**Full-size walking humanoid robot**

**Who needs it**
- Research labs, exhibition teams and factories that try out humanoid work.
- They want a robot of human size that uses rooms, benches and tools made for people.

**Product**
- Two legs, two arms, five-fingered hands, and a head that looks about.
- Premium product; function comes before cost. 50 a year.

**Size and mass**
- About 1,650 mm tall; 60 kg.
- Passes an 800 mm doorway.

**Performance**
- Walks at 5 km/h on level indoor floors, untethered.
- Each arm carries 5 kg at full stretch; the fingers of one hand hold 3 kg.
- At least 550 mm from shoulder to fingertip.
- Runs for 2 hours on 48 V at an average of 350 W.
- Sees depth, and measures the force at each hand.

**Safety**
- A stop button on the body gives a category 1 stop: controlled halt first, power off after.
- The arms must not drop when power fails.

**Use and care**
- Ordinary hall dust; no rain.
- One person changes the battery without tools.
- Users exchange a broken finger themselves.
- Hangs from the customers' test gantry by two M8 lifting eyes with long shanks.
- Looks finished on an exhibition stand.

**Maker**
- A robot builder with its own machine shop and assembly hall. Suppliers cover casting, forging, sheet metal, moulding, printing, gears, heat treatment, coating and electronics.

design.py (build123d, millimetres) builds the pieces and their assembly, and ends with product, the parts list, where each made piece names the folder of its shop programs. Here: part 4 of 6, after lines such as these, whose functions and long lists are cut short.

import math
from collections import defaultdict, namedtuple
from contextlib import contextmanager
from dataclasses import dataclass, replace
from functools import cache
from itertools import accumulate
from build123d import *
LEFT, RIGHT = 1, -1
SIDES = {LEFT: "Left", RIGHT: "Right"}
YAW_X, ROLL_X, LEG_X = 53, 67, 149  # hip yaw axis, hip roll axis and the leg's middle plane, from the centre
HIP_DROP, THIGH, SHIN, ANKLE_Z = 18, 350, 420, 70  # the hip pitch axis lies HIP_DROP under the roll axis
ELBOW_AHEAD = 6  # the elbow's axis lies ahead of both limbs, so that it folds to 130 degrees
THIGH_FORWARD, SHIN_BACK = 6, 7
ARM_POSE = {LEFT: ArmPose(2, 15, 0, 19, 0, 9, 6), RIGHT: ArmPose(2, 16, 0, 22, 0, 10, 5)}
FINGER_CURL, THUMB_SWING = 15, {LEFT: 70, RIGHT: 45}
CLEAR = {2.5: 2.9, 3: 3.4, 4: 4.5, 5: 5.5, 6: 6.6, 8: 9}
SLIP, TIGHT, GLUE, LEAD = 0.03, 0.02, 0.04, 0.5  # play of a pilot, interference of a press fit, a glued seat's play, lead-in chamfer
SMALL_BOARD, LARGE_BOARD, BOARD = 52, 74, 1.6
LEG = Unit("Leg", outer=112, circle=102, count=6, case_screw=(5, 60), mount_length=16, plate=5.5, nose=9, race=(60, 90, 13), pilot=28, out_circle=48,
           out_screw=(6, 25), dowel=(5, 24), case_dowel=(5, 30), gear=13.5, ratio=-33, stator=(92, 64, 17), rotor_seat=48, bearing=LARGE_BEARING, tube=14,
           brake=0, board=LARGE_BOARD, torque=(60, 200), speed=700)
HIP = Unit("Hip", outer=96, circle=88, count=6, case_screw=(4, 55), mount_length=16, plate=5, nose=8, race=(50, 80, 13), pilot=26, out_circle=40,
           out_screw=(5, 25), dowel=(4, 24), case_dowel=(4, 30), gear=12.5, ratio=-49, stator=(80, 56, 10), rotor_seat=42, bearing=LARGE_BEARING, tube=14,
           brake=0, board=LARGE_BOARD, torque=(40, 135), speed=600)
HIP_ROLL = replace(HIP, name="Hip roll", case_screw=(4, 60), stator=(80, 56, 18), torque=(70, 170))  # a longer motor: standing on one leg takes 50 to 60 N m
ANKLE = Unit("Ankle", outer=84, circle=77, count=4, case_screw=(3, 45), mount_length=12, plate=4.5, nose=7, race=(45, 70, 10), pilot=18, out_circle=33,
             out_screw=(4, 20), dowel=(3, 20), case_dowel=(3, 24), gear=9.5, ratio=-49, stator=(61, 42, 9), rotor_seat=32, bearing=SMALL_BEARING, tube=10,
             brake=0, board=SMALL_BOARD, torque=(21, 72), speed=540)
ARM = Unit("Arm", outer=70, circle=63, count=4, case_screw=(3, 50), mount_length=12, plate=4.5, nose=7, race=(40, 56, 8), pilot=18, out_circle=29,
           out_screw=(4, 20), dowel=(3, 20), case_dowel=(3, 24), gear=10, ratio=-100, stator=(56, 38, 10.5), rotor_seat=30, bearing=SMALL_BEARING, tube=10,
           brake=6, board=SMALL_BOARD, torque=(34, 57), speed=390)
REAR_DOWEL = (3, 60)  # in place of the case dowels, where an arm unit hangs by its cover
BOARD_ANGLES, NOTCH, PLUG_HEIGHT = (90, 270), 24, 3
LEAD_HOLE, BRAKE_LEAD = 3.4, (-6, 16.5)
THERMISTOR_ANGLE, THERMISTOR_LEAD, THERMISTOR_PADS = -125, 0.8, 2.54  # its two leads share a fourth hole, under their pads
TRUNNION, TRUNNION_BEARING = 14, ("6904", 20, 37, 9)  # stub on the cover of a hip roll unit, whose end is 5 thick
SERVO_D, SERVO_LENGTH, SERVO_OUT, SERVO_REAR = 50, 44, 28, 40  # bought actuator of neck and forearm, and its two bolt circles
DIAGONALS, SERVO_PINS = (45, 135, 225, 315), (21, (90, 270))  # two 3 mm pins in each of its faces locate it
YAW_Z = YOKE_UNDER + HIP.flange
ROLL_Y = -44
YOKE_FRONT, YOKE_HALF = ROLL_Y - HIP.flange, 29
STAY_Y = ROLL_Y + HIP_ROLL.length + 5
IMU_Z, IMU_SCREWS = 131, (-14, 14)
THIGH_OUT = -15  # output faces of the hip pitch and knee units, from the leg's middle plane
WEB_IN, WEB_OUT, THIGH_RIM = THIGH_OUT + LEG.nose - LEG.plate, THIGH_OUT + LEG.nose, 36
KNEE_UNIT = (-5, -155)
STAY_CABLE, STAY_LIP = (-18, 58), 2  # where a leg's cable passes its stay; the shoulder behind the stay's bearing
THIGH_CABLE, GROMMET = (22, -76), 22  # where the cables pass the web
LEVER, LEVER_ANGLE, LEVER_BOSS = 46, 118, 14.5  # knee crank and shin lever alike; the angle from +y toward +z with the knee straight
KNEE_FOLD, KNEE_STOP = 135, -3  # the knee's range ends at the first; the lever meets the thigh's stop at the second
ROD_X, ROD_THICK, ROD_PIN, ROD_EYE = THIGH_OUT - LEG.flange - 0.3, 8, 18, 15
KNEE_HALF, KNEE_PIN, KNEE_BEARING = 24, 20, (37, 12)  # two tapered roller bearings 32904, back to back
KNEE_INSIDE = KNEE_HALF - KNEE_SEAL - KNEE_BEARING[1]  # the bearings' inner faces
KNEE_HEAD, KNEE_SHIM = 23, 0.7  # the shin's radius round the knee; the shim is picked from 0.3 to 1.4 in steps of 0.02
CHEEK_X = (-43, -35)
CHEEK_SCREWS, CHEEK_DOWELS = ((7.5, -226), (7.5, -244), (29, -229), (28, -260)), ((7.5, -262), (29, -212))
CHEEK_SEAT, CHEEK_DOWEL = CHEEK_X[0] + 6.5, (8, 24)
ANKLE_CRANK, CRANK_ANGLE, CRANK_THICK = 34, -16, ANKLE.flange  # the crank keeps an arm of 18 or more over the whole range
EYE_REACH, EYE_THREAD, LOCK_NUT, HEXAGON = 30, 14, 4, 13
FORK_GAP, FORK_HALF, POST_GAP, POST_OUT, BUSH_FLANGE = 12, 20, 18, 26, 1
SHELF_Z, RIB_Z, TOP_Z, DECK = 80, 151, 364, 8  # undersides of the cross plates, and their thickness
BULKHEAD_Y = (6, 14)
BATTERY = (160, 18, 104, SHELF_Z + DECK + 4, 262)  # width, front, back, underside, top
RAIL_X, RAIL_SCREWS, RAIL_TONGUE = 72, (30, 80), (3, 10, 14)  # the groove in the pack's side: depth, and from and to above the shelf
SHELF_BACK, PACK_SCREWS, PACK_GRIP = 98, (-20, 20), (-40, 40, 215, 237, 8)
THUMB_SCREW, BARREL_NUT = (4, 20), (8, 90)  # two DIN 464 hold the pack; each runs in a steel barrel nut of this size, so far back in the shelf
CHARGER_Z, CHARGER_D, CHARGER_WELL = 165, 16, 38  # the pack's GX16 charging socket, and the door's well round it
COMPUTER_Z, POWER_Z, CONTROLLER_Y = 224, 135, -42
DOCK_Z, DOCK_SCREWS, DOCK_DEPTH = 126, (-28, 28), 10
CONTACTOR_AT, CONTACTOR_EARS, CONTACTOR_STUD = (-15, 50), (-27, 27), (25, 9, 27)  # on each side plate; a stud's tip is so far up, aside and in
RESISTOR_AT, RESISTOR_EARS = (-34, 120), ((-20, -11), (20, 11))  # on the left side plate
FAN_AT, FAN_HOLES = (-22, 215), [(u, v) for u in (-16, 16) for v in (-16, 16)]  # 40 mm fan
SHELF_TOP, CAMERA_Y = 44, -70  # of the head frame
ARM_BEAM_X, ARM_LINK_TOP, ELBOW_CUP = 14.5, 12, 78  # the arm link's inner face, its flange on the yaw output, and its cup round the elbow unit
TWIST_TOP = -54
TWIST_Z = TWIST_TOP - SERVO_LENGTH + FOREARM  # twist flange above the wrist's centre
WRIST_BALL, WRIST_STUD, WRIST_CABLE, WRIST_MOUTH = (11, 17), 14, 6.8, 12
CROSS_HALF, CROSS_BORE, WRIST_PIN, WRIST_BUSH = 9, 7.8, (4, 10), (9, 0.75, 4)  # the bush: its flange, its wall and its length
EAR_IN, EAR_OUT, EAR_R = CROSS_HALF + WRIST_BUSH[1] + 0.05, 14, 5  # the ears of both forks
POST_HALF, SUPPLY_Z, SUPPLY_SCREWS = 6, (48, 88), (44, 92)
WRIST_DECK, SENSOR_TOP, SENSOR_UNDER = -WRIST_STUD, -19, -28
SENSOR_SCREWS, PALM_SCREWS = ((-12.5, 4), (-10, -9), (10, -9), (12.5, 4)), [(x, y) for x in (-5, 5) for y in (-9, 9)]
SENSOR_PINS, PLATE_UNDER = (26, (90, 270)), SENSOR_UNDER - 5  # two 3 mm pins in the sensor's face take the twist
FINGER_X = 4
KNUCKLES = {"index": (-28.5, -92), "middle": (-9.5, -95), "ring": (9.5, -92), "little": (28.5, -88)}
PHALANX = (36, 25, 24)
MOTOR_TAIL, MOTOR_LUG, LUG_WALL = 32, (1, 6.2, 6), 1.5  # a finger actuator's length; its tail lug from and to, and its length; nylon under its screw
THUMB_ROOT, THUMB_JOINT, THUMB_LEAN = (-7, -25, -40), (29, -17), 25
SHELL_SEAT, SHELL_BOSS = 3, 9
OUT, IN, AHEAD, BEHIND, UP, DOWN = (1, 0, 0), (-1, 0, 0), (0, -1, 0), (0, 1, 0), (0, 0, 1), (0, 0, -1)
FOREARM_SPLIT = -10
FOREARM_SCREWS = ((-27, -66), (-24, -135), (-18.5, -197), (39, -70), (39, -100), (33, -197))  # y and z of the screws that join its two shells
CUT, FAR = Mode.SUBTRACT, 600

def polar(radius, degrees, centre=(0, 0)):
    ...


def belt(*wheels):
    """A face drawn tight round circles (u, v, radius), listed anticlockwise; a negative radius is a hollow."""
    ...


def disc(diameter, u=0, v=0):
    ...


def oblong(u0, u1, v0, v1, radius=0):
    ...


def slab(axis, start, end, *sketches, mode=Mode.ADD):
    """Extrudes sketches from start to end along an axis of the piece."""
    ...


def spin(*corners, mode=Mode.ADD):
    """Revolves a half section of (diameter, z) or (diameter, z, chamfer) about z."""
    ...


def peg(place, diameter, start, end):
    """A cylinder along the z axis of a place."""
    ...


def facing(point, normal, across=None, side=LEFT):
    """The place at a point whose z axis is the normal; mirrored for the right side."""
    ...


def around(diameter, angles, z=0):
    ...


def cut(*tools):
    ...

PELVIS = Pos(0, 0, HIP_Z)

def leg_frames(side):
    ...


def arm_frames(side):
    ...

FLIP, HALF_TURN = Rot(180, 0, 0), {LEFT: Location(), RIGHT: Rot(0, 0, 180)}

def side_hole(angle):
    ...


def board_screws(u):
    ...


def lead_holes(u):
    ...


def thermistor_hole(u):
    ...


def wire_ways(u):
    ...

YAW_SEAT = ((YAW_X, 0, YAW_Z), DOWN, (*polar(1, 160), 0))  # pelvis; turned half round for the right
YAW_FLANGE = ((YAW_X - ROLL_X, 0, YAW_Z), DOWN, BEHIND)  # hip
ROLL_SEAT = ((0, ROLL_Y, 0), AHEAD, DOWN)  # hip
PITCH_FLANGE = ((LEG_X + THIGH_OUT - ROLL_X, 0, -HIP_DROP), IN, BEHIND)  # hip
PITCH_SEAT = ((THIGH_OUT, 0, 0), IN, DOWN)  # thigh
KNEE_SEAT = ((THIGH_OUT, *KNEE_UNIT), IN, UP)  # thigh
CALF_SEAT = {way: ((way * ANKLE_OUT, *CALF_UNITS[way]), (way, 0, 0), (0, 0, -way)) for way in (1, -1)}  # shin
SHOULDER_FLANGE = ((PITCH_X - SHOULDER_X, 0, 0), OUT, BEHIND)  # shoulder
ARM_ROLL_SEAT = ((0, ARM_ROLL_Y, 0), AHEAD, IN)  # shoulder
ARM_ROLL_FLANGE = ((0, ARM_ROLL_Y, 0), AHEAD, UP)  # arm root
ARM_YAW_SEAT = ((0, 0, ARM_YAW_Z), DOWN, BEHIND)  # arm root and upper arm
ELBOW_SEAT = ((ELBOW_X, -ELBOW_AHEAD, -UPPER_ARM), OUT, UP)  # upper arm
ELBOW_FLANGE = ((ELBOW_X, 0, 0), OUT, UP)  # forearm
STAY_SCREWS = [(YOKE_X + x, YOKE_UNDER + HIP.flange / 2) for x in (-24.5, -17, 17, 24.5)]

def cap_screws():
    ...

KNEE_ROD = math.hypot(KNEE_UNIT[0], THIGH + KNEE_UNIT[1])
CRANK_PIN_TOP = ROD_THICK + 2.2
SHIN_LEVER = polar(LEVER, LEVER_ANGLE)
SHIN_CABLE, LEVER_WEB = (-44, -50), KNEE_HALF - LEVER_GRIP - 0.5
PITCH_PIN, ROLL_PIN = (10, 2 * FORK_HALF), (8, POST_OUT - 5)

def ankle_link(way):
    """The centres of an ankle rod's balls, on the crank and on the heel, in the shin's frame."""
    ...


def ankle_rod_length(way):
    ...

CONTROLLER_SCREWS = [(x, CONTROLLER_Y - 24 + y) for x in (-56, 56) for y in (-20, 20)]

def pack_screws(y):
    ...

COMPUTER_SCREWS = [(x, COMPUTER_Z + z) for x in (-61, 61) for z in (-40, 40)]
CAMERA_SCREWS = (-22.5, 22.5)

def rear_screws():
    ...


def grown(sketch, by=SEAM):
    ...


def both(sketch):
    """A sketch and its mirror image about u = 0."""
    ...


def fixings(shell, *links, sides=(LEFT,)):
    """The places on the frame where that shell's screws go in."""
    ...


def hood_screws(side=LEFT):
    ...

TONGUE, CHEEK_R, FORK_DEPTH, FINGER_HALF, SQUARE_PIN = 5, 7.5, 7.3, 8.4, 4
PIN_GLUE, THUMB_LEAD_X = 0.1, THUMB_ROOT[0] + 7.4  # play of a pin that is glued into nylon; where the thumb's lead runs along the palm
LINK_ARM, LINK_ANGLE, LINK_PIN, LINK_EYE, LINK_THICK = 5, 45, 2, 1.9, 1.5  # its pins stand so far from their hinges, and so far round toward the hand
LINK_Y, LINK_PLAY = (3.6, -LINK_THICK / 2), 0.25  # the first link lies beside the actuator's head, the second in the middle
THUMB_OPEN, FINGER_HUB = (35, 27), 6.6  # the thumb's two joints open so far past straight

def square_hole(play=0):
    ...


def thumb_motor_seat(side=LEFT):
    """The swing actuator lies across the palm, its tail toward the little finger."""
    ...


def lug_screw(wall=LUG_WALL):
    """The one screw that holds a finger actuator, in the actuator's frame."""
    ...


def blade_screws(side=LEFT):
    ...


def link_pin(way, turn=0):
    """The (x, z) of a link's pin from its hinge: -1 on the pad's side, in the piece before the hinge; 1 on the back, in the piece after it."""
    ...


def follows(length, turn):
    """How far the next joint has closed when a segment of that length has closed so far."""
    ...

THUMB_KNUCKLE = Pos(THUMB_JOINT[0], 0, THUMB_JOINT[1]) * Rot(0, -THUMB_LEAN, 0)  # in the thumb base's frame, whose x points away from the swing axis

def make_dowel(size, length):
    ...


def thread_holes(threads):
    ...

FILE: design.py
def make_finger_motor():
    """A 12 x 10 gear motor with a worm stage in its head, and a tapped lug on its tail. The head is stepped for the link, and has a pin hole for a finger and one for the thumb."""
    with BuildPart() as case:
        slab("y", -TONGUE, TONGUE, disc(14), oblong(-6, 6, 0, MOTOR_TAIL))
        slab("y", -3, 3, oblong(*MOTOR_LUG[:2], MOTOR_TAIL, MOTOR_TAIL + MOTOR_LUG[2]))
        slab("y", LINK_Y[0] - 0.1, TONGUE, oblong(-8, 8, -8, 7), mode=CUT)
        slab("y", -TONGUE, TONGUE, disc(FINGER_HUB + 0.06), *[disc(LINK_PIN - TIGHT, *link_pin(-1, turn)) for turn in (0, THUMB_OPEN[0])], mode=CUT)
        thread_holes(lug_threads())
    return case.part


def lug_threads():
    return [(2.5, lug_screw(0), MOTOR_LUG[1] - MOTOR_LUG[0])]


def make_finger_hub():
    with BuildPart() as hub:
        slab("y", -TONGUE, LINK_Y[0] - 0.1, disc(FINGER_HUB) - square_hole())
    return hub.part


def sensor_threads():
    return [(3, Pos(x, y, SENSOR_TOP), 6) for x, y in SENSOR_SCREWS] + [(3, Pos(x, y, SENSOR_UNDER) * FLIP, 6) for x, y in PALM_SCREWS]


def make_force_sensor():
    with BuildPart() as sensor:
        spin((6, SENSOR_TOP), (33, SENSOR_TOP, LEAD), (33, SENSOR_UNDER, LEAD), (6, SENSOR_UNDER))
        thread_holes(sensor_threads())
        add([place * make_dowel(3, 8) for place in around(*SENSOR_PINS, SENSOR_UNDER - 4)])
    return sensor.part


def pack_threads():
    return [(2.5, place, 6) for place in fixings("door", "pack")]


def make_battery():
    """Grooved for the rails, with a well for the socket, a lug for two thumb screws, a charging socket, and its on/off button at the bottom of the grip."""
    (width, front, back, under, top), (depth, low, high), deck = BATTERY, RAIL_TONGUE, SHELF_Z + DECK
    with BuildPart() as pack:
        slab("y", front, back, oblong(-width / 2, width / 2, under, top, 3))
        slab("y", SHELF_BACK, back, oblong(-30, 30, SHELF_Z - 2, under + 3, 3))
        slab("y", front, back, *both(oblong(width / 2 - depth, width, deck + low, deck + high)), mode=CUT)
        slab("y", back - 14, back, oblong(*PACK_GRIP), mode=CUT)
        slab("y", back - 14, back - 13, disc(12, 0, sum(PACK_GRIP[2:4]) / 2))
        slab("y", back, back + 2, disc(CHARGER_D + 3, 0, CHARGER_Z))
        slab("y", back + 2, back + 9, disc(CHARGER_D, 0, CHARGER_Z) - disc(CHARGER_D - 3, 0, CHARGER_Z))
        slab("y", back + 2, back + 7, *[disc(2.5, *polar(3.5, angle, (0, CHARGER_Z))) for angle in (90, 210, 330)])
        cut([peg(place, CLEAR[THUMB_SCREW[0]], -8, 0) for place in pack_screws(back)])
        thread_holes(pack_threads())
        slab("y", front, front + DOCK_DEPTH + 1, grown(dock_outline(), 0.03), mode=CUT)
    return pack.part


def make_charging_cap():
    with BuildPart() as cap:
        spin((CHARGER_D - 0.2, 0), (CHARGER_D + 3, 0), (CHARGER_D + 3, 9, 1), (0, 9), (0, 7), (CHARGER_D - 0.2, 7))
    return cap.part


def make_thumb_screw():
    size, length = THUMB_SCREW
    with BuildPart() as screw:
        spin((0, 9.5), (16, 9.5, 0.4), (16, 6, 0.4), (8, 6), (8, 0), (size, 0), (size, -length, 0.5), (0, -length))
    return screw.part


def barrel_nut_thread():
    return [(THUMB_SCREW[0], facing((0, BARREL_NUT[0] / 2, DECK / 2), BEHIND), BARREL_NUT[0])]


def make_barrel_nut():
    with BuildPart() as nut:
        add(make_dowel(BARREL_NUT[0], DECK))
        thread_holes(barrel_nut_thread())
        slab("z", DECK - 0.8, DECK, oblong(-0.5, 0.5, -DECK, DECK), mode=CUT)
    return nut.part


def dock_outline():
    return oblong(-19, 19, DOCK_Z - 10, DOCK_Z + 10, 7)


def make_battery_socket():
    """Blind-mate power socket. Its nose floats in its flange, has a lead-in, and wipes into the pack's well."""
    with BuildPart() as socket:
        slab("y", BULKHEAD_Y[0], BATTERY[1] + DOCK_DEPTH, dock_outline())
        chamfer(socket.faces().sort_by(Axis.Y)[-1].edges(), 1.5)
        slab("y", BULKHEAD_Y[1], BULKHEAD_Y[1] + 2, oblong(-34, 34, DOCK_Z - 13, DOCK_Z + 13, 4))
        cut([peg(facing((x, 0, DOCK_Z), BEHIND), CLEAR[3], 0, 30) for x in DOCK_SCREWS])
    return socket.part


def make_contactor():
    """Stands on z = 0; its two studs point along x."""
    tip, aside, height = CONTACTOR_STUD
    with BuildPart() as contactor:
        slab("z", 0, 34, oblong(-19, 19, -20, 20, 4))
        slab("z", 0, 3, belt(*[(0, v, 6) for v in CONTACTOR_EARS]))
        slab("x", 19, tip, *[disc(8, way * aside, height) for way in (1, -1)])
        cut([peg(Pos(0, v), CLEAR[4], 0, 3) for v in CONTACTOR_EARS])
    return contactor.part


def make_braking_resistor():
    with BuildPart() as resistor:
        slab("z", 0, 15, oblong(-25, 25, -7.5, 7.5))
        slab("z", 0, 2, *[oblong(u - 5, u + 5, *sorted((0, v * 1.35)), 1) for u, v in RESISTOR_EARS])
        cut([peg(Pos(u, v), CLEAR[3], 0, 2) for u, v in RESISTOR_EARS])
    return resistor.part


def make_hand_supply():
    """Lies on the front of the wrist post."""
    low, high = SUPPLY_Z
    with BuildPart() as supply:
        slab("y", -POST_HALF - 10, -POST_HALF, oblong(-14, 14, low, high, 2))
        slab("y", -POST_HALF - 2, -POST_HALF, belt(*[(0, z, 4) for z in SUPPLY_SCREWS]))
        cut([peg(facing((0, -POST_HALF, z), AHEAD), CLEAR[3], 0, 2) for z in SUPPLY_SCREWS])
    return supply.part


def make_plug_boot(u, lead):
    """Is moulded on a cable's plug, and closes the notch in the cover of a unit that has no shell."""
    front, back = u.board_seat - 1.5, u.length + (3 if u is HIP_ROLL else 0)
    with BuildPart() as boot:
        slab("z", -back, -front, oblong(u.board / 2 - 5, u.outer, -NOTCH / 2, NOTCH / 2, 3.2) & disc(u.outer))
        slab("z", -u.ceiling, -front, disc(u.board + 2), mode=CUT)
        cut(peg(facing((u.board / 2, 0, -u.board_seat - BOARD - PLUG_HEIGHT), OUT), lead + 0.2, -2, 20))
    return boot.part


def make_computer():
    """The AI computer in its finned case, with ears for four screws."""
    face = BULKHEAD_Y[0]
    with BuildPart() as case:
        slab("y", face - 72, face, oblong(-55, 55, COMPUTER_Z - 50, COMPUTER_Z + 50, 5))
        slab("y", face - 3, face, oblong(-67, 67, COMPUTER_Z - 47, COMPUTER_Z + 47, 4))
        slab("x", -55, 55, *[oblong(face - 72, face - 50, COMPUTER_Z + z - 3, COMPUTER_Z + z + 3) for z in range(-40, 41, 10)], mode=CUT)
        cut([peg(facing((x, face, z), AHEAD), CLEAR[4], 0, 3) for x, z in COMPUTER_SCREWS])
    return case.part


def make_motion_controller():
    deck, middle = SHELF_Z + DECK, CONTROLLER_Y - 24
    with BuildPart() as case:
        slab("z", deck, deck + 34, oblong(-50, 50, middle - 27, middle + 27, 3))
        slab("z", deck, deck + 2, oblong(-61, 61, middle - 25, middle + 25, 3))
        cut([peg(Pos(x, y, deck), CLEAR[3], 0, 2) for x, y in CONTROLLER_SCREWS])
    return case.part


def make_fan():
    with BuildPart() as fan:
        slab("z", 0, 10, oblong(-20, 20, -20, 20, 3) - disc(37))
        slab("z", 1, 9, disc(18), *[Rot(0, 0, angle) * oblong(0, 19.2, -1, 1) for angle in range(0, 360, 72)])
        cut([peg(Pos(u, v), CLEAR[3], 0, 10) for u, v in FAN_HOLES])
    return fan.part


def make_inertial_unit():
    with BuildPart() as unit:
        slab("z", 0, 3, oblong(-11, 11, -18, 18, 3))
        slab("z", 3, 12, oblong(-11, 11, -10, 10, 2))
        cut([peg(Pos(0, y), CLEAR[3], 0, 3) for y in IMU_SCREWS])
    return unit.part


def camera_threads():
    return [(3, Pos(x, CAMERA_Y, SHELF_TOP) * FLIP, 6) for x in CAMERA_SCREWS]


def make_camera():
    with BuildPart() as camera:
        slab("y", CAMERA_Y - 20, CAMERA_Y + 4, oblong(-36, 36, SHELF_TOP, SHELF_TOP + 19, 6))
        slab("y", CAMERA_Y - 20, CAMERA_Y - 19, *[disc(9, x, SHELF_TOP + 9) for x in (-25, -8, 8, 25)], mode=CUT)
        thread_holes(camera_threads())
    return camera.part


def make_grommet():
    with BuildPart() as grommet:
        spin((18.5, 1.5, LEAD), (GROMMET + 4, 1.5, LEAD), (GROMMET + 4, 0), (GROMMET + 0.1, 0), (GROMMET + 0.1, -LEG.plate), (GROMMET + 1, -LEG.plate),
             (GROMMET - 1, -LEG.plate - 2), (18.5, -LEG.plate - 2, LEAD))
    return grommet.part


def make_cable_bush(hole, bore, length):
    """Drawn free: it is pushed into its hole, and closes on the cable."""
    with BuildPart() as bush:
        spin((bore, 1, 0.3), (hole + 3, 1, 0.3), (hole + 3, 0), (hole + 0.3, 0), (hole + 0.3, -length, LEAD), (bore, -length))
    return bush.part


def make_stop_button():
    """For a 16 mm panel hole; the panel's face is z = 0."""
    with BuildPart() as button:
        spin((0, 18), (28, 18, 3), (28, 9), (15, 9), (15, 3), (21, 3), (21, 0), (16, 0), (16, -10), (15, -10), (15, -28), (0, -28))
    return button.part


# ---------------------------------------------------------------- layout: every copy, in the order of assembly

PLACES, BODIES = defaultdict(list), defaultdict(list, pelvis=[])
JOINS, JOINTS, COUPLES, LOOPS, DRIVES, CABLES, TOOLS = [], [], [], [], [], [], []
STEPS, SCREWS = [[]], {}


def spot(frame, point=(0, 0, 0), side=LEFT):
    x, y, z = point
    return [round(v, 3) for v in (frame * Pos(side * x, y, z)).position]


def heading(frame, way, side=LEFT):
    x, y, z = way
    return [round(v, 5) for v in ((frame * Pos(side * x, y, z)).position - frame.position).normalized()]


def new(piece, place, body):
    PLACES[piece].append(place)
    BODIES[body].append(latest(piece))
    return latest(piece)


def latest(piece):
    return f"{piece}-{len(PLACES[piece])}"


def step(copies, frame, way, travel=120, side=LEFT):
    STEPS[-1].append({"put": copies, "from": heading(frame, way, side), "travel": travel})
    return copies


def put(piece, place, body, way=UP, travel=120, side=LEFT):
    """Adds a copy that comes in from a way of its own frame."""
    return step([new(piece, place, body)], place, way, travel, side)[0]


@contextmanager
def aside(name, frame, way, travel=150, side=LEFT):
    """What is put within is built on the bench, and comes in as one."""
    STEPS.append([])
    yield
    steps = STEPS.pop()
    STEPS[-1].append({"group": name, "steps": steps})
    step(["@" + name], frame, way, travel, side)


def last_move(frame, way, travel):
    """What was put last ends its way in with this short move."""
    last = STEPS[-1][-1]
    moves = (heading(frame, way), travel), (last.pop("from"), last.pop("travel"))
    last["path"] = [[round(v * length, 3) for v in along] for along, length in moves]


def screws(size, length, places, body, standard="ISO4762", sunk=0):
    piece = {"ISO4762": f"Cap screw M{size}x{length}", "ISO7380": f"Button screw M{size}x{length}", "TAPPING": f"Tapping screw {size}x{length}"}[standard]
    SCREWS[piece], ways = (standard, size, length), defaultdict(list)
    for place in places:
        ways[tuple(heading(place, UP))].append(place)
    for same in ways.values():
        step([new(piece, place, body) for place in same], same[0], UP, length + 8 + sunk)


def join(how, *copies):
    """Joins each copy to the first."""
    JOINS.extend([copy, copies[0], how] for copy in copies[1:])


def fasten(shell, frame, body, *links, side=LEFT, sides=None, sunk=0):
    places = fixings(shell, *links, sides=sides or (side,))
    screws(2.5, 8, [frame * place * Pos(0, 0, SHELL_SEAT) for place in places], body, sunk=sunk)


def joint(name, on, moves, frame, axis, span=None, pose=0, kind="hinge"):
    JOINTS.append({"name": name, "type": kind, "on": on, "moves": moves, "at": spot(frame), "axis": heading(frame, axis)})
    if span:
        JOINTS[-1]["range"] = [span[0] - pose, span[1] - pose]


def drive(name, by, torque, speed, **more):
    DRIVES.append({"joint": name, "by": by, "rated": torque[0], "peak": torque[1], "speed": speed, **more})


def bearing(kind, place, inner_body, outer_body, way=DOWN, travel=80):
    rings = [new(f"{kind} inner ring", place, inner_body), new(f"{kind} outer ring", place, outer_body)]
    return step(rings, place, way, travel)


def bush(size, wall, place, body):
    join("press", wall, put(f"{size} cable bush", place, body, UP, 8))


def joint_unit(u, name, case, output, fixed, turning, axis, comes_from=DOWN, hung=False, bushed=None, booted=False):
    """Builds a joint unit aside. Its case is on the fixed body and its hub on the turning one; the joint of that name, about the axis, turns the hub."""
    kin = HIP if u is HIP_ROLL else u
    rotor, own, n = f"{name} rotor", u.name, kin.name
    back = lambda depth, frame=case: frame * Pos(0, 0, -depth)
    small, size = f"Bearing {u.bearing[0]}", "Small" if u.board == SMALL_BOARD else "Large"
    with aside(f"{name} unit", case, comes_from, u.length + 15):
        housing = put(f"{n} output housing", case, fixed)
        inner, outer = bearing(f"{n} roller bearing", back(u.race_back), turning, fixed)
        seal = put(f"{n} lip seal", back(u.race_front), fixed, UP, 20)
        hub = put(f"{n} output hub", output, turning, UP, 30)
        sun, carrier = new(f"{n} reducer input", case, rotor), new(f"{n} reducer output", output, turning)
        input_seal = new(f"{n} input seal", back(u.race_back, output), turning)
        step([new(f"{n} reducer ring", case, fixed), carrier, input_seal, sun], case, DOWN, 40)
        dowel = put(f"Dowel {u.dowel[0]}x{u.dowel[1]}", output * Pos(u.out_circle / 2, 0, 3 - u.dowel[1]), turning, UP, 30)
        with aside(f"{name} motor", case, DOWN, 40):
            motor_housing = put(f"{own} motor housing", case, fixed)
            stator = put(f"{own} stator", case, fixed, DOWN, 40)
            front = bearing(small, back(u.head_bearing + u.bearing[3]), rotor, fixed)
            shaft = put(f"{own} rotor shaft", case, rotor, DOWN, 70)
            magnets = put(f"{own} rotor", case, rotor, DOWN, 40)
            put(f"{size} wave spring", back(u.drum_back) * FLIP, rotor, UP, 25)
            with aside(f"{name} end shield", case, DOWN, 40):
                shield = put(f"{n} end shield", back(u.length - kin.length), fixed)
                rear = bearing(small, back(u.shield_back - 1), rotor, fixed, UP, 20)
            sleeve = "Long" if u.brake else size
            join("glue", shield, *step([new(f"{sleeve} lead sleeve", back(u.shield_front) * hole * FLIP, fixed) for hole in wire_ways(u)], case, DOWN, 15))
            put(f"{size} stop ring", back(u.tail_step) * FLIP, rotor, UP, 20)
            if u.brake:
                brake = step([new("Brake body", back(u.shield_back) * FLIP, fixed), new("Brake disc", back(u.shield_back) * FLIP, rotor)], case, DOWN, 30)
                join("glue", shield, brake[0])
                join("press", shaft, brake[1])
            track = put(f"{size} motor encoder ring", back(u.magnet) * FLIP, rotor, UP, 20)
        tube = put(f"{own} encoder tube", output, turning, DOWN, 90)
        output_track = put(f"{size} output encoder ring", back(u.magnet + 2, output) * FLIP, turning, UP, 20)
        put(f"{size} driver board", back(u.board_seat) * FLIP, fixed, UP, 20)
        screws(2.5, 8, [back(u.board_seat + BOARD) * place * FLIP for place in board_screws(u)], fixed)
        with aside(f"{name} cover", case, DOWN, 30):
            cover = put("Hip trunnion cover" if u is HIP_ROLL else f"{n} cover", case, fixed)
            join("glue", cover, put(f"{size} gap pad", back(u.ceiling), fixed, UP, 15))
        (d, length), end = (REAR_DOWEL, u.length + 4) if hung else (u.case_dowel, u.nose - u.plate + 0.5 + u.case_dowel[1])
        join("press", housing, *step([new(f"Dowel {d}x{length}", case * place, fixed) for place in around(u.circle, u.dowel_angles, -end)], case, UP, end + 5))
        screws(*u.case_screw, [case * place * FLIP for place in around(u.circle, u.case_angles, -u.case_seat)], fixed)
        if booted:
            join("glue", cover, put(f"{own} plug boot", case, fixed, OUT, 20))
        if bushed:
            bush(bushed, cover, back(u.length + (TRUNNION if u is HIP_ROLL else 0)) * FLIP, fixed)
    for hole in lead_holes(u):
        cable(u.lead, LEFT, (fixed, case * hole, ((0, 0, 0.5 - u.shield_front), DOWN), ((0, 0, -u.board_seat), DOWN)), finish="copper")
    for way in (1, -1):
        beside, pad = way * (THERMISTOR_LEAD + 0.05) / 2, way * THERMISTOR_PADS / 2
        cable(THERMISTOR_LEAD, LEFT, (fixed, case * thermistor_hole(u), ((beside, 0, 0.5 - u.shield_front), DOWN), ((beside, 0, 4 - u.board_seat), DOWN),
                                      ((pad, 0, -u.board_seat), (way * 0.4, 0, -1))), finish="white plastic")
    if u.brake:
        cable(1.2, LEFT, (fixed, case * Pos(*BRAKE_LEAD), ((0, 0, -u.shield_back - u.brake), DOWN), ((0, 0, -u.board_seat), DOWN)))
    join("press", housing, seal)
    join("press", hub, inner, dowel)
    join("press", carrier, dowel, input_seal)
    join("press", shaft, front[0])
    join("press", motor_housing, front[1])  # the eccentrics' load turns with the shaft, so both outer rings are tight
    join("press", shield, rear[1])
    join("glue", motor_housing, stator)
    join("glue", shaft, sun, magnets, track)
    join("glue", tube, hub, output_track)
    JOINTS.append({"name": rotor, "type": "hinge", "on": fixed, "moves": rotor, "at": spot(case), "axis": axis})
    COUPLES.append({"follows": rotor, "drive": name, "ratio": u.ratio, "between": [sun, carrier], "unit": True})
    return [stator, magnets]


def mount(u, case, body, wall=None):
    screws(u.case_screw[0], u.mount_length, [case * place for place in around(u.circle, u.mount_angles, (wall or u.plate) - u.nose)], body, "ISO7380")


def bolt(u, output, body):
    screws(*u.out_screw, [output * place for place in around(u.out_circle, u.case_angles, u.out_seat)], body)


def unit_drive(u, name, motor, **more):
    drive(name, motor, u.torque, u.speed, brake=bool(u.brake), **more)


def servo(name, case, output, fixed, turning, way):
    """A bought actuator, screwed on by its back through a 6 mm wall, or the torso's top."""
    parts = step([new("Servo case", case, fixed), new("Servo output", output, turning)], case, way, 60)
    drive(name, parts, (6, 14), 360, brake=False)


def servo_screws(place, circle, wall, body):
    screws(3, wall + 6, [place * hole for hole in around(circle, DIAGONALS, wall)], body)

def build_shin(side):
    """The shin with its two ankle units, their rods, and the foot."""
    tag, frames = SIDES[side].lower(), leg_frames(side)
    shin, cross, foot = (f"{tag} {link}" for link in ("shin", "ankle cross", "foot"))
    at, sole = frames.shin, frames.foot
    ankle = at * Pos(0, 0, -SHIN)
    frame = put("Shin frame", at, shin)
    if side == RIGHT:
        for way in (1, -1):
            bush("Large", frame, at * facing((way * KNEE_HALF, *SHIN_CABLE), (way, 0, 0)), shin)
    join("glue", frame, put("Knee spacer", at * facing((0, 0, 0), OUT, (0, 0, -1)), shin, UP, 50))
    join("press", frame, put("Dowel 3x8", at * facing((0, KNEE_HEAD, 0), AHEAD), shin, DOWN, 12))
    for way in (1, -1):
        if way < 0:
            put("Knee sleeve", at * facing((0, 0, 0), OUT), f"{tag} thigh", DOWN, 50)
            put("Knee shim", at * facing((-KNEE_INSIDE, 0, 0), OUT), f"{tag} thigh", DOWN, 30)
        inner, outer = bearing("Knee bearing", at * facing((way * KNEE_INSIDE, 0, 0), (way, 0, 0)), f"{tag} thigh", shin, UP, 30)
        put("Knee seal", at * facing((way * KNEE_HALF, 0, 0), (way, 0, 0)), f"{tag} thigh", UP, 15)
        join("press", frame, outer, put("Ankle pitch bush", ankle * facing((way * FORK_GAP, 0, 0), (way, 0, 0)), shin, DOWN, 10))
    block = put("Ankle cross", sole, cross, DOWN, 40)
    join("press", block, put("Ankle pitch pin", ankle * facing((-FORK_HALF, 0, 0), OUT), cross, UP, 45))
    posts = [sole * facing((0, 0, 0), (0, way, 0)) for way in (1, -1)]
    with aside(f"{tag} foot", sole, DOWN, 60):
        plate = put("Foot plate", sole, foot)
        join("glue", plate, put("Sole", sole, foot, DOWN, 20))
        join("press", plate, *[put("Ankle roll bush", along * Pos(0, 0, POST_GAP), foot, DOWN, 10) for along in posts])
    join("press", block, *[put("Ankle roll pin", along * Pos(0, 0, POST_OUT - ROLL_PIN[1]), cross, UP, 40) for along in posts])
    joint(f"{tag} ankle pitch", shin, cross, ankle, IN, (-50, 25), SHIN_BACK)
    joint(f"{tag} ankle roll", cross, foot, sole, (0, side, 0), (-25, 25))  # 22 with the toe right down, where the rod ends are at their tilt
    for way, level, axis, other in ((1, "upper", "pitch", "roll"), (-1, "lower", "roll", "pitch")):
        name = f"{tag} {level} ankle crank"
        case = at * facing(*CALF_SEAT[way])
        output = at * facing(CALF_SEAT[way][0], (way, 0, 0), (0, *polar(-1, CRANK_ANGLE)))
        joint(name, shin, name, output, UP)
        motor = joint_unit(ANKLE, name, case, output, shin, name, heading(output, UP))
        unit_drive(ANKLE, f"{tag} ankle {axis}", motor, **{"with": f"{tag} ankle {other}"})
        # The unit's peak gives the rod 2.3 kN in the stance. Toward the range's corners, where the crank's arm is short, the driver holds the rod's force at 2.7 kN,
        # which still gives the joint its peak; that loads the output bearing with 5.6 kN, half of its static rating
        DRIVES[-1].update(zip(("rated", "peak"), (40, 136) if axis == "pitch" else (28, 95)))  # both motors work on each axis; a third less at the ends
        mount(ANKLE, case, shin)
        crank = put("Ankle crank", output, name, UP, 30)
        bolt(ANKLE, output, name)
        if level == "upper":
            bush("Crank", crank, output * Pos(0, 0, CRANK_THICK), name)
    for way, level, stud in ((1, "upper", "Long"), (-1, "lower", "Short")):
        name, rod = f"{tag} {level} ankle crank", f"{tag} {level} ankle rod"
        top, bottom = ankle_link(way)
        line = (bottom - top).normalized()
        upper, lower = (at * Plane(end, x_dir=Vector(OUT) - line * line.X, z_dir=line * sense).location for end, sense in ((top, 1), (bottom, -1)))
        with aside(rod, at, (way, 0, 0), 40):
            put(f"{stud} ankle rod", upper * Pos(0, 0, ((bottom - top).length - ankle_rod_length(way)) / 2), rod)
            for end in (upper, lower):
                put("Lock nut M8", end * Pos(0, 0, EYE_REACH), rod, DOWN, 20)
            step([new("Crank rod eye", upper, rod), new("Crank ball stud", at * facing(tuple(top), (way, 0, 0)), name)], upper, DOWN, 30)
            step([new("Heel rod eye", lower, rod), new("Heel ball stud", at * facing(tuple(bottom), (way, 0, 0)), foot)], lower, DOWN, 30)
        joint(rod, name, rod, upper, UP, kind="ball")
        LOOPS.append({"between": [rod, foot], "type": "ball", "at": spot(lower), "axis": heading(lower, UP)})
    put("Shoe", sole, foot, AHEAD, 200)
    fasten("shoe", sole, foot, "foot")
    with aside(f"{tag} heel", sole, BEHIND, 130):
        join("glue", put("Heel block", sole, foot), put("Heel collar", sole, foot, UP, 30))
    fasten("heel block", sole, foot, "foot")
    shell = put("Shin shell", at, shin, AHEAD, 80)
    fasten("shin shell", at, shin, "shin")
    join("glue", shell, put("Shin strip", at, shin, AHEAD, 20))
    for way in (1, -1):
        put(f"{SIDES[way]} calf cover", at, shin, (way, 0, 0), 70)
        fasten(f"calf cover {way}", at, shin, "shin")
    return frame


def build_leg(side):
    hand, tag, frames = SIDES[side], SIDES[side].lower(), leg_frames(side)
    yoke, hip, thigh, shin, crank, rod = (f"{tag} {link}" for link in ("hip yoke", "hip", "thigh", "shin", "knee crank", "knee rod"))
    on = lambda frame, seat: frame * facing(*seat, side=side)
    turned_over = lambda frame: frame * HALF_TURN[side]

    case, output = turned_over(PELVIS) * facing(*YAW_SEAT), on(frames.hip, YAW_FLANGE)
    # With both toes out, the controller keeps the sum of the two yaw angles under 70 degrees
    joint(f"{tag} hip yaw", "pelvis", yoke, PELVIS * Pos(side * YAW_X, 0, YAW_Z), (0, 0, side), (-40, 40))
    unit_drive(HIP, f"{tag} hip yaw", joint_unit(HIP, f"{tag} hip yaw", case, output, "pelvis", yoke, [0, 0, side], booted=True))
    mount(HIP, case, "pelvis")
    bush("Large", latest("Hip output hub"), output * Pos(0, 0, 2), yoke)
    put(f"{hand} hip yoke", frames.hip, yoke, DOWN, 30)
    bolt(HIP, output, yoke)

    joint(f"{tag} hip roll", yoke, hip, frames.hip, (0, -side, 0), (-20, 40))
    joint(f"{tag} hip pitch", hip, thigh, frames.thigh, IN, (-90, 90), THIGH_FORWARD)
    joint(f"{tag} knee", thigh, shin, frames.shin, OUT, (0, KNEE_FOLD), THIGH_FORWARD + SHIN_BACK)
    roll = on(frames.hip, ROLL_SEAT)
    with aside(f"{tag} leg", frames.hip, BEHIND, 400):
        at = frames.thigh
        frame = put(f"{hand} thigh frame", at, thigh)
        join("press", frame, put("Grommet", on(at, ((WEB_IN, *THIGH_CABLE), IN)), thigh, UP, 15))
        case, pitch = on(at, PITCH_SEAT), on(frames.hip, PITCH_FLANGE)
        unit_drive(LEG, f"{tag} hip pitch", joint_unit(LEG, f"{tag} hip pitch", case, pitch, thigh, hip, [1, 0, 0]))
        mount(LEG, case, thigh)

        lever = LEVER_ANGLE + THIGH_FORWARD + SHIN_BACK
        case, output = on(at, KNEE_SEAT), on(at, (KNEE_SEAT[0], IN, (0, *polar(-1, lever))))
        joint(crank, thigh, crank, at * Pos(side * THIGH_OUT, *KNEE_UNIT), OUT)
        # Rod, pins and bearing are sized for 10 kN, the peak torque on the straight knee's arm of 20.5; past 128 degrees the peak falls to 150 N m
        unit_drive(LEG, f"{tag} knee", joint_unit(LEG, crank, case, output, thigh, crank, [1, 0, 0]))
        mount(LEG, case, thigh)
        arm = put("Knee crank", output, crank, UP, 30)
        bolt(LEG, output, crank)

        with aside(f"{tag} shin", frames.shin, DOWN, 120):
            shin_frame = build_shin(side)
        top, bottom = ((ROD_X, *polar(LEVER, lever, centre)) for centre in (KNEE_UNIT, (0, -THIGH)))
        link = on(at, (top, IN, tuple(Vector(bottom) - Vector(top))))
        with aside(rod, link, UP, 30):
            bar = put("Knee rod", link if side == LEFT else link * Pos(0, 0, ROD_THICK) * FLIP, rod)
            join("press", bar, *[put("Knee rod bush", link * Pos(x, 0), rod, UP, 15) for x in (0, KNEE_ROD)])
        stub = output * Pos(-LEVER, 0, LEG.flange)
        join("glue", arm, put("Crank pin", stub, crank, UP, 25))
        put("Crank washer", stub * Pos(0, 0, CRANK_PIN_TOP), crank, UP, 10)
        screws(6, 12, [stub * Pos(0, 0, CRANK_PIN_TOP + 1.6)], crank, "ISO7380")
        join("press", shin_frame, put("Lever pin", on(frames.shin, ((-KNEE_HALF, *SHIN_LEVER), IN)), shin, UP, 35))
        screws(6, 16, [on(frames.shin, ((LEVER_WEB, *SHIN_LEVER), OUT))], shin, sunk=20)
        JOINTS.append({"name": rod, "type": "hinge", "on": crank, "moves": rod, "at": spot(link), "axis": [1, 0, 0]})
        LOOPS.append({"between": [rod, shin], "at": spot(link, (KNEE_ROD, 0, 0)), "axis": [1, 0, 0]})
        join("press", frame, *[put("Dowel 8x24", on(at, ((WEB_IN + CHEEK_DOWEL[1] / 2, y, z), IN)), thigh, UP, 20) for y, z in CHEEK_DOWELS])
        put(f"{hand} knee cheek", at, thigh, IN, 40, side)
        screws(6, 40, [on(at, ((CHEEK_SEAT, y, z), IN)) for y, z in CHEEK_SCREWS], thigh)
        put("Knee pin", on(at, ((CHEEK_X[0], 0, -THIGH), IN)), thigh, UP, 90)
        screws(6, 16, [on(at, ((THIGH_RIM, 0, -THIGH), OUT))], thigh, "ISO7380")

        for shell, way in (("thigh shell", AHEAD), ("thigh back", BEHIND), ("thigh inner cover", IN)):
            put(f"{hand} {shell}", at, thigh, way, 140, side)
            fasten(shell, at, thigh, "thigh", side=side)
        with aside(f"{tag} thigh panel", at, OUT, 60, side):
            join("glue", put(f"{hand} thigh panel", at, thigh), put(f"{hand} thigh trim", at, thigh, IN, 15, side))
        fasten("thigh panel", at, thigh, "thigh", side=side)
        cap = put("Knee cap", frames.shin, shin, AHEAD, 70)
        fasten("knee cap", frames.shin, shin, "shin")
        join("glue", cap, put("Knee pad", frames.shin, shin, AHEAD, 20))

        put(f"{hand} hip saddle", frames.hip, hip, IN, 40, side)
        bolt(LEG, pitch, hip)
        unit_drive(HIP_ROLL, f"{tag} hip roll", joint_unit(HIP_ROLL, f"{tag} hip roll", roll, roll, hip, yoke, [0, side, 0], bushed="Large", booted=True))
        mount(HIP, roll, hip)
        pad = on(frames.hip, ((0, ROLL_Y + HIP_ROLL.gear_back + 14, 0), BEHIND, IN))
        join("glue", latest("Hip roll motor housing"), put("Hip pad", pad, hip, OUT, 10))
    bolt(HIP, roll, yoke)
    put("Hip cap", turned_over(frames.hip * Pos(0, YOKE_FRONT - 2, 0)), yoke, (0, -side, 0), 20)
    screws(2.5, 10, [on(frames.hip, ((x, YOKE_FRONT - 4, z), AHEAD)) for x, z in cap_screws()], yoke, "ISO7380")
    width = TRUNNION_BEARING[3]
    with aside(f"{tag} hip stay", frames.hip, BEHIND, 40):
        stay = put(f"{hand} hip stay", frames.hip, yoke)
        join("press", stay, bearing("Bearing 6904", frames.hip * facing((0, STAY_Y, 0), BEHIND), hip, yoke, DOWN, 20)[1])
        bush("Stay", stay, on(frames.hip, ((STAY_CABLE[0], STAY_Y + width, STAY_CABLE[1]), BEHIND)), yoke)
    screws(4, 16, [on(frames.hip, ((x, STAY_Y + width, z), BEHIND)) for x, z in STAY_SCREWS], yoke)


def finger_motor(name, case, hub, fixed, turning):
    parts = step([new("Finger actuator case", case, fixed), new("Finger actuator hub", hub, turning)], case, DOWN, 45)
    drive(name, parts, (0.45, 0.9), 150, brake=True)  # 10 N at the pad of a half-closed finger; no brake, but a worm that locks itself


def build_digit(name, knuckle, parent, pieces, curl, opens=(0, 0, 0)):
    """Segments on a driven knuckle. Each but the last slides on over its link, whose far end is pinned to the next segment."""
    across = lambda frame, x, z, y: frame * facing((x, y, z), BEHIND)
    before, body, base, anchor = parent, name, knuckle, latest("Finger actuator case")
    for k, (piece, length) in enumerate(zip(pieces, (*PHALANX[: len(pieces) - 1], 0))):
        frame, way = base * Rot(0, curl, 0), Vector(DOWN)
        joint(body, before, body, frame, BEHIND, (-opens[k], 90 - opens[k]), curl)
        if length:
            (x, z), closed, link = link_pin(-1, curl + opens[k]), follows(length, curl + opens[k]), f"{body} link"
            u, v = link_pin(1, closed)
            way, pivot = Vector(u - x, 0, v - length - z).normalized(), across(frame, x, z, LINK_Y[k] + LINK_THICK - 8 if k == 0 else -TONGUE + 0.2)
            eye = frame * facing((x, LINK_Y[k] + LINK_THICK, z), AHEAD, tuple(way))
            if k == 0:
                join("press", anchor, put("Dowel 2x8", pivot, before, UP, 10))
                put("Long finger link", eye, link, DOWN, 6)
            else:
                put("Short finger link", eye, link, OUT, 12)
                join("glue", anchor, put("Dowel 2x8", pivot, before, DOWN, 10))
            JOINTS.append({"name": link, "type": "hinge", "on": before, "moves": link, "at": spot(eye), "axis": heading(frame, BEHIND)})
        anchor = put(piece, frame, body, tuple(way), length + 25)
        join("glue", anchor, put("Dowel 3x16", across(frame, 0, 0, -8), body, DOWN, 18) if k else put("Square pin", frame, body, AHEAD, 18))
        if k:
            pin = link_pin(1, opens[k])
            join("glue", anchor, put("Dowel 2x16", across(frame, *pin, -8), body, DOWN, 18))
            LOOPS.append({"between": [f"{before} link", body], "at": spot(across(frame, *pin, LINK_Y[k - 1] + LINK_THICK / 2)), "axis": heading(frame, BEHIND)})
        if length:
            before, body = body, f"{name} {'middle joint' if k + 2 < len(pieces) else 'end joint'}"
            base, curl = frame * Pos(0, 0, -length), closed - opens[k + 1]


def build_hand(side):
    """Each finger, and the thumb, comes out with its actuator when one screw is undone."""
    hand, tag, at = SIDES[side], SIDES[side].lower(), arm_frames(side).hand
    body, turn = f"{tag} hand", HALF_TURN[side]
    hold = lambda case, link: screws(2.5, 6, [case * lug_screw()], link, "ISO7380", 6)
    palm = put(f"{hand} palm", at, body)
    x, y, z = THUMB_ROOT
    swing, thumb = f"{tag} thumb swing", f"{tag} thumb"
    base = at * Pos(side * x, y, z) * Rot(0, 0, -90 - side * THUMB_SWING[side])
    with aside(thumb, at, AHEAD, 60):
        finger_motor(swing, at * thumb_motor_seat(side), base * Rot(90, 0, 0), body, swing)
        metacarpal = put("Thumb base", base, swing, OUT, 30)
        join("glue", metacarpal, put("Square pin", base * Rot(90, 0, 0), swing, AHEAD, 18))
        knuckle = base * THUMB_KNUCKLE
        finger_motor(thumb, knuckle, knuckle, swing, thumb)
        hold(knuckle, swing)
        joint(swing, body, swing, base, (0, 0, -side), (0, 90), THUMB_SWING[side])
        build_digit(thumb, knuckle, swing, ("First phalanx", "Thumb tip"), 0, THUMB_OPEN)  # from wide open until it closes on the hand
    lead = side * THUMB_LEAD_X
    cable(1.4, LEFT, (body, at, (PALM_SPLICE, (side * 0.1, -0.4, 1)), ((side * 0.8, -2.6, z - 7), (0, -0.15, 1)), ((lead, -9, z), AHEAD)))
    cable(1.4, LEFT, (body, at, ((lead, -9, z), AHEAD), ((lead, y, z), AHEAD), ((side * x, y + x - THUMB_LEAD_X, z), (-side, 0, 0))),
          (swing, base, ((14.4, 0, 0), OUT)))
    hold(at * thumb_motor_seat(side), body)
    for finger, (y, z) in KNUCKLES.items():
        name, knuckle = f"{tag} {finger} finger", at * Pos(side * FINGER_X, y, z) * turn
        with aside(name, knuckle, DOWN, 45):
            finger_motor(name, knuckle, knuckle * Rot(0, FINGER_CURL, 0), body, name)
            build_digit(name, knuckle, body, ("First phalanx", "Second phalanx", "Fingertip"), FINGER_CURL)
        hold(knuckle, body)
    TOOLS.append({"on": palm, "at": spot(at, (-25, 0, -75), side), "payload_kg": 5})  # the arm's rating; the fingers hold 3 kg


def build_wrist(side):
    """The post on the twist output, the cross, two linear actuators and the flange with its sensor. The hand comes off its blade when two screws are undone."""
    tag, frames, pose = SIDES[side].lower(), arm_frames(side), ARM_POSE[side]
    wrist, cross, hand = (f"{tag} {link}" for link in ("wrist", "wrist cross", "hand"))
    ears = lambda frame, *ways: [frame * facing((0, 0, 0), way) for way in ways]
    bushes = lambda places, body: [put("Wrist bush", place * Pos(0, 0, EAR_IN), body, DOWN, 6) for place in places]
    pins = lambda places: [put("Dowel 4x10", place * Pos(0, 0, EAR_OUT - WRIST_PIN[1]), cross, UP, 12) for place in places]  # pressed flush with the ears
    with aside(f"{tag} wrist post", frames.wrist, DOWN, 20):
        post = put("Wrist post", frames.wrist, wrist)
        join("glue", post, put("Wrist cable sleeve", frames.wrist * Pos(0, 0, TWIST_Z - 6), wrist, UP, 10))
        join("press", post, *bushes(ears(frames.wrist, OUT, IN), wrist))
    servo_screws(frames.wrist * Pos(0, 0, TWIST_Z) * FLIP, SERVO_OUT, 6, wrist)
    # Moved together, the two axes keep the hand within 45 degrees of the forearm's line
    joint(f"{tag} wrist pitch", wrist, cross, frames.wrist, OUT, (-45, 45), pose.flex)
    joint(f"{tag} wrist roll", cross, hand, frames.cross, (0, side, 0), (-45, 45), pose.cock)
    put("Hand supply", frames.wrist, wrist, AHEAD, 20)
    screws(3, 8, [frames.wrist * facing((0, -POST_HALF - 2, z), AHEAD) for z in SUPPLY_SCREWS], wrist)
    with aside(f"{tag} wrist flange", frames.wrist, BEHIND, 90):
        plate = put("Wrist flange", frames.hand, hand)
        join("glue", plate, put("Wrist flange sleeve", frames.hand * Pos(0, 0, SENSOR_TOP), hand, DOWN, 10))
        join("press", plate, *bushes(ears(frames.hand, AHEAD, BEHIND), hand))
        put("Force sensor", frames.hand, hand, DOWN, 20)
        screws(3, 10, [frames.hand * Pos(x, y, WRIST_DECK) for x, y in SENSOR_SCREWS], hand, "ISO7380")
        with aside(f"{tag} palm plate", frames.hand, DOWN, 20):
            join("glue", put("Palm plate", frames.hand * HALF_TURN[side], hand), put("Palm cable sleeve", frames.hand * Pos(0, 0, PLATE_UNDER), hand, UP, 10))
        screws(3, 8, [frames.hand * Pos(x, y, PLATE_UNDER + 2) * FLIP for x, y in PALM_SCREWS], hand, "ISO7380")
        block = put("Wrist cross", frames.cross, cross, UP, 20)
        join("press", block, *pins(ears(frames.cross, AHEAD, BEHIND)))
        for way, axis, other in ((1, "pitch", "roll"), (-1, "roll", "pitch")):
            x, y = way * WRIST_BALL[0], WRIST_BALL[1]
            top, bottom = frames.wrist * Pos(x, y, TWIST_Z - 6 - WRIST_STUD) * FLIP, frames.hand * Pos(x, y, 0)
            case, rod = (f"{tag} {'outer' if way == side else 'inner'} wrist {part}" for part in ("actuator", "rod"))
            line, motor = (top.position - bottom.position).normalized(), Vector(heading(frames.wrist, (*polar(1, -56), 0), way))
            upper, lower = (Plane(end.position, x_dir=motor - line * line.dot(motor), z_dir=line).location for end in (top, bottom))
            parts = [new("Wrist actuator case", upper, case), new("Wrist actuator rod", lower, rod)]
            step([*parts, new("Wrist ball stud", top, wrist), new("Wrist ball stud", bottom, hand)], frames.hand, UP, 25)
            joint(case, wrist, case, upper, DOWN, kind="ball")
            joint(rod, case, rod, upper, DOWN, (-14, 20), kind="slide")
            LOOPS.append({"between": [rod, hand], "type": "ball", "at": spot(lower), "axis": heading(lower, UP)})
            # Both actuators work on each axis, with 0.7 of this at the range's ends; the speed is the unloaded one; no brake, but screws that lock themselves
            drive(f"{tag} wrist {axis}", parts, (8.5, 15) if axis == "pitch" else (5, 9), 200, brake=True, **{"with": f"{tag} wrist {other}"})
    last_move(frames.wrist, DOWN, 16)
    join("press", block, *pins(ears(frames.cross, OUT, IN)))
    with aside(hand, frames.hand, DOWN, 60):
        build_hand(side)
    screws(4, 8, [frames.hand * place for place in blade_screws(side)], hand, "ISO7380")


def build_arm(side):
    hand, tag, frames, pose = SIDES[side], SIDES[side].lower(), arm_frames(side), ARM_POSE[side]
    shoulder, root, upper, fore, wrist = (f"{tag} {link}" for link in ("shoulder", "arm root", "upper arm", "forearm", "wrist"))
    on = lambda frame, seat: frame * facing(*seat, side=side)
    joint(f"{tag} shoulder roll", shoulder, root, frames.root, (0, -side, 0), (-10, 150), pose.spread)
    joint(f"{tag} arm yaw", root, upper, frames.upper, (0, 0, side), (-120, 120), pose.turn)
    joint(f"{tag} elbow", upper, fore, frames.fore, IN, (0, 130), pose.elbow)
    joint(f"{tag} forearm twist", fore, wrist, frames.wrist, (0, 0, side), (-120, 120), pose.twist)

    put("Shoulder saddle", frames.shoulder * Rot(0, 0 if side == LEFT else 180, 0), shoulder, OUT, 30)
    bolt(ARM, on(frames.shoulder, SHOULDER_FLANGE), shoulder)
    case, roll = on(frames.shoulder, ARM_ROLL_SEAT), on(frames.root, ARM_ROLL_FLANGE)
    unit_drive(ARM, f"{tag} shoulder roll", joint_unit(ARM, f"{tag} shoulder roll", case, roll, shoulder, root, heading(frames.root, (0, -side, 0))))
    mount(ARM, case, shoulder)
    put(f"{hand} shoulder hood", frames.shoulder, shoulder, BEHIND, 70)
    screws(2.5, 6, [frames.shoulder * place for place in hood_screws(side)], shoulder)

    with aside(f"{tag} arm", frames.root, AHEAD, 120):
        put("Arm yoke", frames.root, root)
        case, output = on(frames.root, ARM_YAW_SEAT), on(frames.upper, ARM_YAW_SEAT)
        unit_drive(ARM, f"{tag} arm yaw", joint_unit(ARM, f"{tag} arm yaw", case, output, root, upper, heading(frames.upper, (0, 0, side)), UP, hung=True))
        screws(3, 12, [case * place * FLIP for place in rear_screws()], root)
        bush("Arm", put(f"{hand} arm link", frames.upper, upper, DOWN, 30), output * Pos(0, 0, ARM_LINK_TOP), upper)
        screws(4, 30, [output * place for place in around(ARM.out_circle, ARM.case_angles, ARM_LINK_TOP)], upper)
        case, output = on(frames.upper, ELBOW_SEAT), on(frames.fore, ELBOW_FLANGE)
        unit_drive(ARM, f"{tag} elbow", joint_unit(ARM, f"{tag} elbow", case, output, upper, fore, heading(frames.fore, IN)))
        mount(ARM, case, upper)
        ring = case * side_hole(180 - side * 30)
        put("Elbow ring", ring, upper, UP, 8)
        screws(2.5, 8, [ring * Pos(0, 0, 1)], upper)
        for shell, way in (("upper arm shell", OUT), ("upper arm panel", IN), ("upper arm cuff", IN)):
            put(f"{hand} {shell}", frames.upper, upper, way, 80, side)
            if way == OUT:
                last_move(frames.upper, UP, 15)
            fasten(shell, frames.upper, upper, "arm link", side=side)
        with aside(f"{tag} forearm", frames.fore, OUT, 90, side):
            twist = frames.fore * Pos(0, ELBOW_AHEAD, TWIST_TOP)
            bush("Small", put(f"{hand} forearm link", frames.fore, fore), twist * Pos(0, 0, 6), fore)
            servo(f"{tag} forearm twist", twist * Pos(0, 0, -SERVO_LENGTH) * FLIP, frames.wrist * Pos(0, 0, TWIST_Z) * FLIP, fore, wrist, UP)
            servo_screws(twist, SERVO_REAR, 6, fore)
            build_wrist(side)
        bolt(ARM, output, fore)
        put(f"{hand} forearm shell", frames.fore, fore, OUT, 80, side)
        fasten("forearm shell", frames.fore, fore, "forearm link", side=side)
        put(f"{hand} forearm cover", frames.fore, fore, IN, 60, side)
        screws(2.2, 9.5, [on(frames.fore, ((FOREARM_SPLIT - 2.5, y, z), IN)) for y, z in FOREARM_SCREWS], fore, "TAPPING")
    bolt(ARM, roll, root)
    for shell, way in (("shoulder front", AHEAD), ("shoulder back", BEHIND)):
        put(f"{hand} {shell}", frames.root, root, way, 70)
        fasten(shell, frames.root, root, "arm yoke", "arm yaw", side=side)
